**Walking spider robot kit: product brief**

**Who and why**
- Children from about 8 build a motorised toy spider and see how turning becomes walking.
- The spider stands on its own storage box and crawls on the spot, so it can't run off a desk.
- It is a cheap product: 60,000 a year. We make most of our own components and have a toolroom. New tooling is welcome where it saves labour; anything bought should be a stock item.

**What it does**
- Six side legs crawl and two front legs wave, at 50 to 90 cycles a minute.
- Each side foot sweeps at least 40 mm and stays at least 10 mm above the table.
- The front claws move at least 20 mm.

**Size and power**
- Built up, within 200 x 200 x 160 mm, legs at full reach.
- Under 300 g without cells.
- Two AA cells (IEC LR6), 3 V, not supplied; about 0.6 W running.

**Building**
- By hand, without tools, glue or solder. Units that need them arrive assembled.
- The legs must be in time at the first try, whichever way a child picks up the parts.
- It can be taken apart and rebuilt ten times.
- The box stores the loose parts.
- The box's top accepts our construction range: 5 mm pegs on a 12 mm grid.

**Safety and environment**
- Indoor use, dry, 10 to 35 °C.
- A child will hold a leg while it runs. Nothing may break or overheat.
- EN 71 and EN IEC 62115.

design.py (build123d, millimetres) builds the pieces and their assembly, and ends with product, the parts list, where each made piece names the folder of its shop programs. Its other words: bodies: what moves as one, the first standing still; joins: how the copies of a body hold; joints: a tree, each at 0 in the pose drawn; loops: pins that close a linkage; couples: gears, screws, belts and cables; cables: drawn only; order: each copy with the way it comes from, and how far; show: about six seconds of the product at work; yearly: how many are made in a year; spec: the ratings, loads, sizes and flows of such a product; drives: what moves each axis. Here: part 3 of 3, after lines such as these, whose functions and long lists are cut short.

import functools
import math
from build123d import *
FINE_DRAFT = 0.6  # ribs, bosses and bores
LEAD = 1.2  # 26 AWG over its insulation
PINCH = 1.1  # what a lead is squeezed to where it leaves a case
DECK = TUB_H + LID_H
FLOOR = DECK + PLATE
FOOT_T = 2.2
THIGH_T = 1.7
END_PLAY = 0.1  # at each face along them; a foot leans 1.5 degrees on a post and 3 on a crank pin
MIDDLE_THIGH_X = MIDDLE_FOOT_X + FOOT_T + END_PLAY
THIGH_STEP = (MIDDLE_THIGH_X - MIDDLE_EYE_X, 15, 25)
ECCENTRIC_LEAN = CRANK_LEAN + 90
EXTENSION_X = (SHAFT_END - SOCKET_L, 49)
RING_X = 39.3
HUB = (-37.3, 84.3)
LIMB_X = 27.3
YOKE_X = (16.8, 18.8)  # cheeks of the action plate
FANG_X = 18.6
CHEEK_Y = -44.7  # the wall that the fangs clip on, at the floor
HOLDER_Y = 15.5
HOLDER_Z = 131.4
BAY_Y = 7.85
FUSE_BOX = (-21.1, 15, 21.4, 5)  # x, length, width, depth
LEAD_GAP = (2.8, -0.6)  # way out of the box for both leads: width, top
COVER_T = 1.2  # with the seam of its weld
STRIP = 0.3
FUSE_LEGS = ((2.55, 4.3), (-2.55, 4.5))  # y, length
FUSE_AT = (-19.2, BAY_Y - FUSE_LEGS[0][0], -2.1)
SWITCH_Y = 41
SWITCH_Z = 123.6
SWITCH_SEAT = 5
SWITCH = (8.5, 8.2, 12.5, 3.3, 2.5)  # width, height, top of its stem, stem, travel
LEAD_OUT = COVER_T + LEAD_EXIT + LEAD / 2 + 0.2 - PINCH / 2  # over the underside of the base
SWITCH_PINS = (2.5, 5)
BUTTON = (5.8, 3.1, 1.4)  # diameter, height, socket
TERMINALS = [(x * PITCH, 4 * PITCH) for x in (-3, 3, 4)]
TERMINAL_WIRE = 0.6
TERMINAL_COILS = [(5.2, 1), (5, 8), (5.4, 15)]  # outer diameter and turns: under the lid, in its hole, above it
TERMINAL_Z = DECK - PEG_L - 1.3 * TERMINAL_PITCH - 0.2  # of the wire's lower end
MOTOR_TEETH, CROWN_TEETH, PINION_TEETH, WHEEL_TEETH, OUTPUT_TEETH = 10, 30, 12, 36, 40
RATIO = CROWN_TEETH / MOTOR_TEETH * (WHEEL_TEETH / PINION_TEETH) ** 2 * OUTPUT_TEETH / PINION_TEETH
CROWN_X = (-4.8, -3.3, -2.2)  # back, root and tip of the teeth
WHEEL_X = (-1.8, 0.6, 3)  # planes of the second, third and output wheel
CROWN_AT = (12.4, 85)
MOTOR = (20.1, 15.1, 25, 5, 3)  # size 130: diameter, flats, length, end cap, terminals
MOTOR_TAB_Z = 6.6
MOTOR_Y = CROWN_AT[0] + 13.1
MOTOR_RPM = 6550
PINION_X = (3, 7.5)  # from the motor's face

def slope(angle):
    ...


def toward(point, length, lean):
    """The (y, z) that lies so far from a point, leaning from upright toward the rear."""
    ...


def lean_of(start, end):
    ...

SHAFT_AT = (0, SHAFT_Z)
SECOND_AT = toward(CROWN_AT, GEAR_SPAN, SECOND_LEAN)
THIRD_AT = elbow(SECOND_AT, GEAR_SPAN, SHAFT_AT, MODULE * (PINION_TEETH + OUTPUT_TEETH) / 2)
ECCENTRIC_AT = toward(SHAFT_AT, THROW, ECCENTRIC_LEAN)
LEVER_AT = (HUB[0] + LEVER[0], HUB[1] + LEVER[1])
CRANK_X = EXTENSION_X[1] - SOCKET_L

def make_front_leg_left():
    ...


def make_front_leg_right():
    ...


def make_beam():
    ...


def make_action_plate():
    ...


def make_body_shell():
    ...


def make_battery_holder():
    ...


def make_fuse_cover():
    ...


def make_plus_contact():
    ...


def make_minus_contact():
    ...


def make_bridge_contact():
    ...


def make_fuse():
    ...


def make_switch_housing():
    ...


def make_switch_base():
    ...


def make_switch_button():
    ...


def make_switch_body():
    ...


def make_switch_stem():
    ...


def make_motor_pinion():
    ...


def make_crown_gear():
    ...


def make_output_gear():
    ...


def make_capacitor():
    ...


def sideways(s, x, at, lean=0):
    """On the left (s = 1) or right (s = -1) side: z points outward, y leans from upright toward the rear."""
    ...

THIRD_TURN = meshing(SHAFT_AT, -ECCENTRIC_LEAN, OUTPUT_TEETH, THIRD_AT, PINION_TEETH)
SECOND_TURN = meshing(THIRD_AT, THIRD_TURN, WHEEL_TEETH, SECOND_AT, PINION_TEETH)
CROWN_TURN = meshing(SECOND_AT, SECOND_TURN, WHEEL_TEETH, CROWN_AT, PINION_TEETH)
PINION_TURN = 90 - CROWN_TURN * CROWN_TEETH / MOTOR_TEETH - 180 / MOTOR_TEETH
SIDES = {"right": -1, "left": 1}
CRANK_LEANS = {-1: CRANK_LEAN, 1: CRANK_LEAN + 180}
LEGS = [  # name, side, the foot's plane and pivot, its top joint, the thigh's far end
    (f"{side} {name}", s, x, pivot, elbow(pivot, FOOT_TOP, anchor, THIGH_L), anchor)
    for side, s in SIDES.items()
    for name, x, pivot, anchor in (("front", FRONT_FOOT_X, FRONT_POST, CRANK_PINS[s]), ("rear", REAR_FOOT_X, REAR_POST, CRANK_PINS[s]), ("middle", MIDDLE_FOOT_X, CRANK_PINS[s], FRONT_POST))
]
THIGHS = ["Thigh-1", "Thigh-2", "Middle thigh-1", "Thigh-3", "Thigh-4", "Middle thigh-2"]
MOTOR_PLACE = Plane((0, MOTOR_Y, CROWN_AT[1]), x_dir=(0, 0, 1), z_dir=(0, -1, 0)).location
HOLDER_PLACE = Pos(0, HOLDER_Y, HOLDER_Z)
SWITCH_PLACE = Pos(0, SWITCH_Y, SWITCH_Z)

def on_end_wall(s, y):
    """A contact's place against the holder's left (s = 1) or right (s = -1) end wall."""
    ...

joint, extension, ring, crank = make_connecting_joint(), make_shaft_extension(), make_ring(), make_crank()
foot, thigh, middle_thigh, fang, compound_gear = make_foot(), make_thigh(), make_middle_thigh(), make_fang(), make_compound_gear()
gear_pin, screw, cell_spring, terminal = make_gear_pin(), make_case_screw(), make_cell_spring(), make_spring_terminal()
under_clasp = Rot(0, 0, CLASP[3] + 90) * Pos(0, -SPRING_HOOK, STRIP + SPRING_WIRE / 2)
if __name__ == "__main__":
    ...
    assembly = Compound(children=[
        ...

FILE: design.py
        MOTOR_PLACE * Pos(0, 0, -MOTOR[2] - MOTOR[4] - 0.25) * make_capacitor(),  # Capacitor-1
        MOTOR_PLACE * Pos(0, 0, PINION_X[0]) * Rot(0, 0, PINION_TURN) * make_motor_pinion(),  # Motor pinion-1
        sideways(1, CROWN_X[0], CROWN_AT, -CROWN_TURN) * make_crown_gear(),  # Crown gear-1
        sideways(1, WHEEL_X[0], SECOND_AT, -SECOND_TURN) * compound_gear,  # Compound gear-1
        sideways(1, WHEEL_X[1], THIRD_AT, -THIRD_TURN) * compound_gear,  # Compound gear-2
        sideways(1, 0, SHAFT_AT, ECCENTRIC_LEAN) * make_output_gear(),  # Output gear-1
        *[sideways(s, EXTENSION_X[0], SHAFT_AT, ECCENTRIC_LEAN) * extension for s in SIDES.values()],  # Shaft extension
        *[sideways(s, RING_X, SHAFT_AT, ECCENTRIC_LEAN) * ring for s in SIDES.values()],  # Ring
        *[sideways(s, CRANK_X, SHAFT_AT, lean) * crank for s, lean in CRANK_LEANS.items()],  # Crank
        Pos(0, *ECCENTRIC_AT) * Rot(90 - lean_of(LEVER_AT, ECCENTRIC_AT), 0, 0) * make_action_plate(),  # Action plate-1
        Pos(0, *HUB) * Rot(45, 0, 0) * make_beam(),  # Beam-1
        sideways(1, -LIMB_X, HUB) * make_front_leg_right(),  # Front leg right-1
        sideways(1, LIMB_X, HUB) * make_front_leg_left(),  # Front leg left-1
        Pos(0, 0, FLOOR) * make_body_shell(),  # Body shell-1
        *[sideways(1, s * FANG_X, (CHEEK_Y, FLOOR)) * fang for s in SIDES.values()],  # Fang
        *[sideways(s, x, pivot, lean_of(pivot, top)) * foot for _, s, x, pivot, top, _ in LEGS],  # Foot
        *[sideways(s, x + FOOT_T + END_PLAY, top, lean_of(anchor, top)) * thigh for name, s, x, _, top, anchor in LEGS if "middle" not in name],  # Thigh
        *[sideways(s, MIDDLE_THIGH_X, top, lean_of(anchor, top)) * middle_thigh for name, s, _, _, top, anchor in LEGS if "middle" in name],  # Middle thigh
        HOLDER_PLACE * make_battery_holder(),  # Battery holder-1
        HOLDER_PLACE * Pos(FUSE_BOX[0], 0, -FUSE_BOX[3] - COVER_T) * make_fuse_cover(),  # Fuse cover-1
        HOLDER_PLACE * Pos(*FUSE_AT) * make_fuse(),  # Fuse-1
        on_end_wall(-1, BAY_Y) * make_plus_contact(),  # Plus contact-1
        on_end_wall(-1, -BAY_Y) * make_minus_contact(),  # Minus contact-1
        on_end_wall(1, 0) * make_bridge_contact(),  # Bridge contact-1
        *[on_end_wall(s, s * BAY_Y) * under_clasp * cell_spring for s in SIDES.values()],  # Cell spring
        SWITCH_PLACE * make_switch_base(),  # Switch base-1
        SWITCH_PLACE * Pos(0, 0, COVER_T) * make_switch_housing(),  # Switch housing-1
        SWITCH_PLACE * Pos(0, 0, SWITCH_SEAT) * make_switch_body(),  # Switch body-1
        SWITCH_PLACE * Pos(0, 0, SWITCH_SEAT) * make_switch_stem(),  # Switch stem-1
        SWITCH_PLACE * Pos(0, 0, SWITCH_SEAT + SWITCH[2] - BUTTON[2]) * make_switch_button(),  # Switch button-1
        *[Pos(*at, TERMINAL_Z) * terminal for at in TERMINALS],  # Spring terminal
    ])


def made(name, material, finish, **more):
    return {name: {"folder": name.lower().replace(" ", "_"), "material": material, "finish": finish, **more}}


def hinge(name, on, x, at, **more):
    return {"name": name, "type": "hinge", "on": on, "moves": name, "at": [x, *at], "axis": [1, 0, 0], **more}


def lead(colour, *points):
    """A 26 AWG lead through points; at each it runs along the line between its neighbours."""
    ways = [Vector(b) - Vector(a) for a, b in zip([points[0], *points], [*points[1:], points[-1]])]
    return {"d": LEAD, "finish": f"{colour} plastic", "through": [["frame", list(p), list(w.normalized())] for p, w in zip(points, ways)]}


def clamped(k, height, side):
    """Between two coils of a terminal; side is in degrees from the rear toward the left."""
    return (*toward(TERMINALS[k], (TERMINAL_COILS[-1][0] - TERMINAL_WIRE) / 2, side), DECK + height)


def from_motor(s):
    """From the upper (s = 1) or lower terminal straight out through the gear case and the shell."""
    return [(0, TAB_Y + y, CROWN_AT[1] + s * MOTOR_TAB_Z) for y in (0, 3, 5)]


def through_box(s):
    """Over the tongue of the fuse cover, side by side."""
    return [(x, HOLDER_Y + s * LEAD / 2, HOLDER_Z + LEAD_GAP[1] - PINCH / 2) for x in (-25.8, -27.5, -29.5)]


def through_housing(s):
    """Over a tongue of the switch base."""
    return [(s * x, SWITCH_Y, SWITCH_Z + LEAD_OUT) for x in (11.5, 14, 16.5)]


def put(*copies, way=(0, 0, 1), travel=20):
    return {"put": list(copies), "from": list(way), "travel": travel}


def leg_steps(k):
    """A thigh is keyed into its foot; the pair goes over a post's T-head and is turned down."""
    name, s, x, pivot, top, anchor = LEGS[k]
    fold = (lean_of(anchor, top) - lean_of(pivot, top) + 180) % 360 - 180
    if "middle" in name:
        post, turn = anchor, lean_of(anchor, top)
    else:
        post, turn = pivot, lean_of(pivot, top) + math.copysign(90, pivot[0])
    thigh = {**put(THIGHS[k], way=(s, 0, 0), travel=8), "turn": {"at": [s * x, *top], "axis": [1, 0, 0], "angle": fold - math.copysign(180, fold)}}
    return [
        {"group": f"{name} leg", "steps": [{"put": [f"Foot-{k + 1}"]}, thigh]},
        {**put(f"@{name} leg", way=(s, 0, 0)), "turn": {"at": [s * x, *post], "axis": [1, 0, 0], "angle": turn}},
    ]


BLUE, ORANGE = "translucent #0c47a8 plastic", "translucent #f56a0a plastic"
MOTOR_NAME = f"small brushed DC motor 130, 3 V, {MOTOR_RPM} rpm, 1.15 A stalled, knurled shaft"
SWITCH_NAME = "latching push switch 8.5 x 8.5, self-locking, two poles of 0.5 A"
IDLE_A, HOLD_A, STALL_A = 0.15, 0.3, 0.79  # the motor alone, the most that the fuse holds, blocked behind cells, fuse and contacts
PER_AMP = 0.0035 * RATIO * 0.6  # N m at the cranks for each ampere over idle, through four moulded stages
TAB_Y = MOTOR_Y + MOTOR[2] + MOTOR[4]
PIN_Y, PIN_Z = SWITCH_Y - SWITCH_PINS[1] / 2, SWITCH_Z + SWITCH_SEAT - 2
CURL = [(-34, 20, 131), (-38, 29, 134), (-41, 37, 134), (-37, 40, 128), (-38, 37, 124), (-43, 36, 121), (-44, 44, 121), (-36, 47, 117), (-38, 43, 113), (-43, 44, 111), (-43, 52, 111), (-36, 54, 107), (-38, 51, 102), (-43, 53, 96), (-44, 54, 89), (-42, 52, 81)]
LEFT, RIGHT = (1, 0, 0), (-1, 0, 0)

product = {
    "name": "Spider robot kit on its storage box",
    "yearly": 60000,
    "pieces": {
        **made("Tub", "PP", "translucent #0552c4 plastic"),
        **made("Lid", "ABS", "#2a2827 plastic"),
        **made("Chassis", "ABS", BLUE),
        **made("Leg base right", "ABS", BLUE),
        **made("Leg base left", "ABS", BLUE),
        **made("Body shell", "ABS", BLUE),
        **made("Connecting joint", "acetal (POM)", "white plastic"),
        **made("Foot", "ABS", ORANGE),
        **made("Thigh", "ABS", ORANGE),
        **made("Middle thigh", "ABS", ORANGE),
        **made("Front leg right", "ABS", ORANGE),
        **made("Front leg left", "ABS", ORANGE),
        **made("Fang", "ABS", ORANGE),
        **made("Beam", "ABS", ORANGE),
        **made("Action plate", "acetal (POM)", "white plastic"),
        **made("Shaft extension", "PC", "clear"),
        **made("Ring", "PC", "clear"),
        **made("Crank", "PC", "clear"),
        **made("Gear case right", "ABS", "yellow plastic"),
        **made("Gear case left", "ABS", "yellow plastic"),
        **made("Motor pinion", "acetal (POM)", "white plastic"),
        **made("Crown gear", "acetal (POM)", "white plastic"),
        **made("Compound gear", "acetal (POM)", "white plastic"),
        **made("Output gear", "acetal (POM)", "white plastic"),
        **made("Battery holder", "ABS", "clear"),
        **made("Fuse cover", "ABS", "clear", set=True),
        **made("Switch housing", "ABS", "clear"),
        **made("Switch base", "ABS", "clear", set=True),
        **made("Switch button", "ABS", "clear"),
        **made("Plus contact", "steel DC01", "nickel", set=True),
        **made("Minus contact", "steel DC01", "nickel", set=True),
        **made("Bridge contact", "steel DC01", "nickel", set=True),
        **made("Cell spring", "spring steel", "nickel", flexible=True),
        **made("Spring terminal", "spring steel", "nickel", flexible=True),
        "Gear pin": {"bought": "ISO2338 2x16"},
        "Case screw": {"bought": "TAPPING 2.2x16"},
        "Motor": {"bought": MOTOR_NAME, "material": "steel", "finish": "zinc steel", "grams": 16.6},
        "Motor shaft": {"bought": MOTOR_NAME, "material": "steel", "finish": "steel", "grams": 0.3},
        "Capacitor": {"bought": "ceramic disc capacitor 100 nF 50 V", "material": "ceramic", "finish": "#c8862a plastic", "grams": 0.1},
        "Fuse": {"bought": "resettable PTC fuse, radial, 0.3 A hold, 0.6 A trip, legs 5.1 apart", "material": "epoxy", "finish": "#e89a3c plastic", "grams": 0.2},
        "Switch body": {"bought": SWITCH_NAME, "material": "pa66", "finish": "light grey plastic", "grams": 1},
        "Switch stem": {"bought": SWITCH_NAME, "material": "pom", "finish": "white plastic", "grams": 0.1},
    },
    "bodies": {
        "frame": ["Tub-1"],
        "crankshaft": ["Output gear-1", "Shaft extension-1", "Shaft extension-2", "Ring-1", "Ring-2", "Crank-1", "Crank-2", "Connecting joint-5", "Connecting joint-6"],
        "third gear": ["Compound gear-2"],
        "second gear": ["Compound gear-1"],
        "crown gear": ["Crown gear-1"],
        "rotor": ["Motor shaft-1", "Motor pinion-1"],
        "action plate": ["Action plate-1"],
        "front legs": ["Beam-1", "Front leg right-1", "Front leg left-1"],
        **{f"{leg[0]} foot": [f"Foot-{k + 1}"] for k, leg in enumerate(LEGS)},
        **{f"{leg[0]} thigh": [thigh] for leg, thigh in zip(LEGS, THIGHS)},
        "button": ["Switch stem-1", "Switch button-1"],
    },
    "joins": [
        ["Lid-1", "Tub-1", "snap"],
        # Pegs, cranks, the beam and the button go in tight and also latch, by barbs or beads
        *[[name, "Lid-1", "press"] for name in ("Chassis-1", "Leg base right-1", "Leg base left-1")],
        *[[f"Spring terminal-{k}", "Lid-1", "press"] for k in (1, 2, 3)],  # twisted in, until the wide last coil lies under the lid
        *[[f"Connecting joint-{k}", name, how] for k in (1, 2, 3, 4) for name, how in (("Chassis-1", "snap"), ("Body shell-1", "press"))],
        *[[f"Fang-{k}", "Body shell-1", "snap"] for k in (1, 2)],
        *[[f"Gear case {side}-1", "Chassis-1", "snap"] for side in SIDES],
        ["Motor pinion-1", "Motor shaft-1", "press"],
        ["Capacitor-1", "Motor-1", "solder"],
        *[[name, f"Shaft extension-{k}", "press"] for k in (1, 2) for name in ("Output gear-1", f"Ring-{k}", f"Crank-{k}")],
        *[[f"Connecting joint-{k + 4}", f"Crank-{k}", "snap"] for k in (1, 2)],
        *[["Beam-1", f"Front leg {side}-1", "press"] for side in SIDES],
        *[["Body shell-1", name, "press"] for name in ("Battery holder-1", "Switch base-1")],
        *[[f"{name} contact-1", "Battery holder-1", "stake"] for name in ("Plus", "Minus", "Bridge")],
        ["Cell spring-1", "Minus contact-1", "solder"],
        ["Cell spring-2", "Bridge contact-1", "solder"],
        ["Fuse-1", "Plus contact-1", "solder"],
        ["Fuse cover-1", "Battery holder-1", "weld"],  # ultrasonic
        ["Switch housing-1", "Switch base-1", "weld"],  # ultrasonic
        ["Switch button-1", "Switch stem-1", "press"],
    ],
    "joints": [
        hinge("crankshaft", "frame", 0, SHAFT_AT),
        hinge("third gear", "frame", 0, THIRD_AT),
        hinge("second gear", "frame", 0, SECOND_AT),
        hinge("crown gear", "frame", 0, CROWN_AT),
        {"name": "rotor", "type": "hinge", "on": "frame", "moves": "rotor", "at": [0, MOTOR_Y, CROWN_AT[1]], "axis": [0, -1, 0]},
        hinge("action plate", "crankshaft", 0, ECCENTRIC_AT),
        hinge("front legs", "frame", 0, HUB),
        *[hinge(f"{name} foot", "crankshaft" if "middle" in name else "frame", s * (x + FOOT_T / 2), pivot) for name, s, x, pivot, _, _ in LEGS],
        *[hinge(f"{name} thigh", f"{name} foot", s * (x + FOOT_T / 2), top) for name, s, x, _, top, _ in LEGS],
        {"name": "button", "type": "slide", "on": "frame", "moves": "button", "at": [0, SWITCH_Y, SWITCH_Z + SWITCH_SEAT + SWITCH[2]], "axis": [0, 0, -1], "range": [0, SWITCH[4]]},  # the switch's own spring and latch hold it, off or on
    ],
    "loops": [
        {"between": ["action plate", "front legs"], "at": [sum(YOKE_X) / 2, *LEVER_AT], "axis": [1, 0, 0]},
        *[{"between": [f"{name} thigh", "frame" if "middle" in name else "crankshaft"], "at": [s * (x + FOOT_T + END_PLAY + THIGH_T / 2 - THIGH_STEP[0] * ("middle" in name)), *anchor], "axis": [1, 0, 0]} for name, s, x, _, _, anchor in LEGS],
    ],
    "couples": [
        {"follows": "third gear", "drive": "crankshaft", "ratio": -OUTPUT_TEETH / PINION_TEETH, "between": ["Compound gear-2", "Output gear-1"]},
        {"follows": "second gear", "drive": "third gear", "ratio": -WHEEL_TEETH / PINION_TEETH, "between": ["Compound gear-1", "Compound gear-2"]},
        {"follows": "crown gear", "drive": "second gear", "ratio": -WHEEL_TEETH / PINION_TEETH, "between": ["Crown gear-1", "Compound gear-1"]},
        {"follows": "rotor", "drive": "crown gear", "ratio": -CROWN_TEETH / MOTOR_TEETH, "between": ["Motor pinion-1", "Crown gear-1"]},
    ],
    "drives": [{"joint": "crankshaft", "by": ["Motor-1", "Motor shaft-1"], "rated": round((HOLD_A - IDLE_A) * PER_AMP, 3), "peak": round((STALL_A - IDLE_A) * PER_AMP, 2), "speed": round(6 * MOTOR_RPM / RATIO), "brake": False}],
    # One rail: 3 V from two AA cells in series (not supplied), about 0.2 A running and 0.79 A stalled, which trips the fuse.
    # Plus contact, PTC fuse, red lead, terminal 3, red lead, switch, red lead, terminal 2, red lead, motor,
    # black lead, terminal 1, black lead, minus contact. The switch is the only stop; there is no board, brake or sensor.
    # The leads' ends are stripped: clamped between coils at the terminals, soldered elsewhere, at the switch across both poles
    "cables": [
        lead("black", (-24.5, HOLDER_Y - BAY_Y, HOLDER_Z - STRIP), (-21.5, 9.5, 130), (-22, 13.5, 130), *through_box(-1), *CURL, clamped(0, 7, -55)),
        lead("black", *from_motor(-1), (-1, 62, 80), (-5, 66, 85), (-13, 66, 91), (-20, 63, 95), (-25, 60, 93), (-27, 57, 87), (-32, 55, 80), clamped(0, 4.5, 30)),
        lead("red", (FUSE_AT[0] - FUSE_LEGS[1][1], HOLDER_Y + FUSE_AT[1] + FUSE_LEGS[1][0], HOLDER_Z + FUSE_AT[2]), *through_box(1), (-34, 18, 134), (-34, 24, 140), (-31, 33, 141), (-20, 36, 140.5), (-8, 34, 140), (12, 34, 139), (30, 36, 131), (38, 42, 111), (42, 50, 93), (44, 53, 83), clamped(2, 7, -35)),
        lead("red", (-SWITCH_PINS[0], PIN_Y, PIN_Z), (-5.2, 38.2, 127.6), (-6.8, 39.2, 131), *through_housing(-1), (-23, SWITCH_Y, 134.5), (-28, 44, 135), (-24, 49, 136), (-10, 52, 131), (14, 54, 119), (30, 54, 97), (33, 55, 84), clamped(1, 7, -20)),
        lead("red", (0, PIN_Y, PIN_Z), (2.5, 40, 126.4), (5.2, 38.6, 127.6), (6.8, 39.2, 131), *through_housing(1), (26, 36, 133), (40, 25, 131), (54, 16, 129), (58, 13, 126), (55, 18, 121), (49, 25, 114), (44, 31, 105), (44, 37, 92), (46, 41, 80), clamped(2, 4.5, -165)),
        lead("red", *from_motor(1), (1.5, 63, 91), (7, 66, 89), (18, 63, 83), (29, 55, 78), clamped(1, 4.5, -45)),
    ],

    "order": [  # the leads are soldered and laid in before each case is closed, and go into the terminals last
        {"put": ["Tub-1"]},
        put("Lid-1", travel=40),
        put("Chassis-1"),
        put(*[f"Connecting joint-{k}" for k in (1, 2, 3, 4)]),
        put("Leg base right-1", "Leg base left-1"),
        {"group": "motor", "steps": [{"put": ["Motor-1", "Motor shaft-1"]}, put("Motor pinion-1", way=(0, -1, 0)), put("Capacitor-1", way=(0, 1, 0))]},
        {"group": "gearbox", "steps": [
            {"put": ["Gear case right-1"]},
            put("Gear pin-1", "Gear pin-2", "Gear pin-3", way=LEFT),
            put("Crown gear-1", way=LEFT),
            put("Compound gear-1", way=LEFT),
            put("Compound gear-2", way=LEFT),
            put("Output gear-1", way=LEFT, travel=30),
            put("@motor", way=LEFT),
            put("Gear case left-1", way=LEFT),
            put("Case screw-1", "Case screw-2", "Case screw-3", way=LEFT),
            put("Action plate-1", way=(0, -1, 0), travel=30),
            put("Shaft extension-1", way=RIGHT),
            put("Shaft extension-2", way=LEFT),
            put("Ring-1", way=RIGHT),
            put("Ring-2", way=LEFT),
        ]},
        put("@gearbox", travel=45),
        put("Crank-1", way=RIGHT, travel=30),
        put("Crank-2", way=LEFT, travel=30),
        put("Beam-1", way=LEFT, travel=90),  # the action plate lies on its rests; one hand backs the beam while the other presses a leg on
        *[{"put": [f"Front leg {side}-1"], "path": [[s * 12, 0, 0], [0, -30, 30]]} for side, s in SIDES.items()],
        {"group": "body", "steps": [{"put": ["Body shell-1"]}, put("Fang-1", "Fang-2", way=(0, 0, -1))]},
        put("@body", travel=60),
        *[step for k in range(len(LEGS)) for step in leg_steps(k)],
        put("Connecting joint-5", way=RIGHT),
        put("Connecting joint-6", way=LEFT),
        {"group": "minus end", "steps": [{"put": ["Minus contact-1"]}, {"put": ["Cell spring-1"], "from": [0, 1, -1], "travel": 12}]},
        {"group": "bridge end", "steps": [{"put": ["Bridge contact-1"]}, {"put": ["Cell spring-2"], "from": [0, -1, -1], "travel": 12}]},
        {"group": "holder", "steps": [
            {"put": ["Battery holder-1"]},
            put("Plus contact-1", way=(-slope(FINE_DRAFT), 0, 1)),
            put("@minus end", way=(-slope(FINE_DRAFT), 0, 1)),
            put("@bridge end", way=(slope(FINE_DRAFT), 0, 1)),
            put("Fuse-1", way=(0, 0, -1)),
            put("Fuse cover-1", way=(0, 0, -1)),
        ]},
        put("@holder"),
        {"group": "switch", "steps": [{"put": ["Switch base-1"]}, put("Switch body-1", "Switch stem-1"), put("Switch housing-1"), put("Switch button-1")]},
        put("@switch", travel=30),
        put("Spring terminal-1", "Spring terminal-2", "Spring terminal-3"),
    ],
    "show": [
        {"move": {"button": SWITCH[4]}, "seconds": 0.3},
        {"move": {"button": 1.5}, "seconds": 0.2},
        {"move": {"crankshaft": 1800}, "seconds": 5, "steady": True},
        {"move": {"button": SWITCH[4]}, "seconds": 0.2},
        {"move": {"button": 0}, "seconds": 0.3},
    ],
    "spec": {"volts": 3, "watts": 0.6, "grams": 280},  # the mass is an estimate, without cells
}
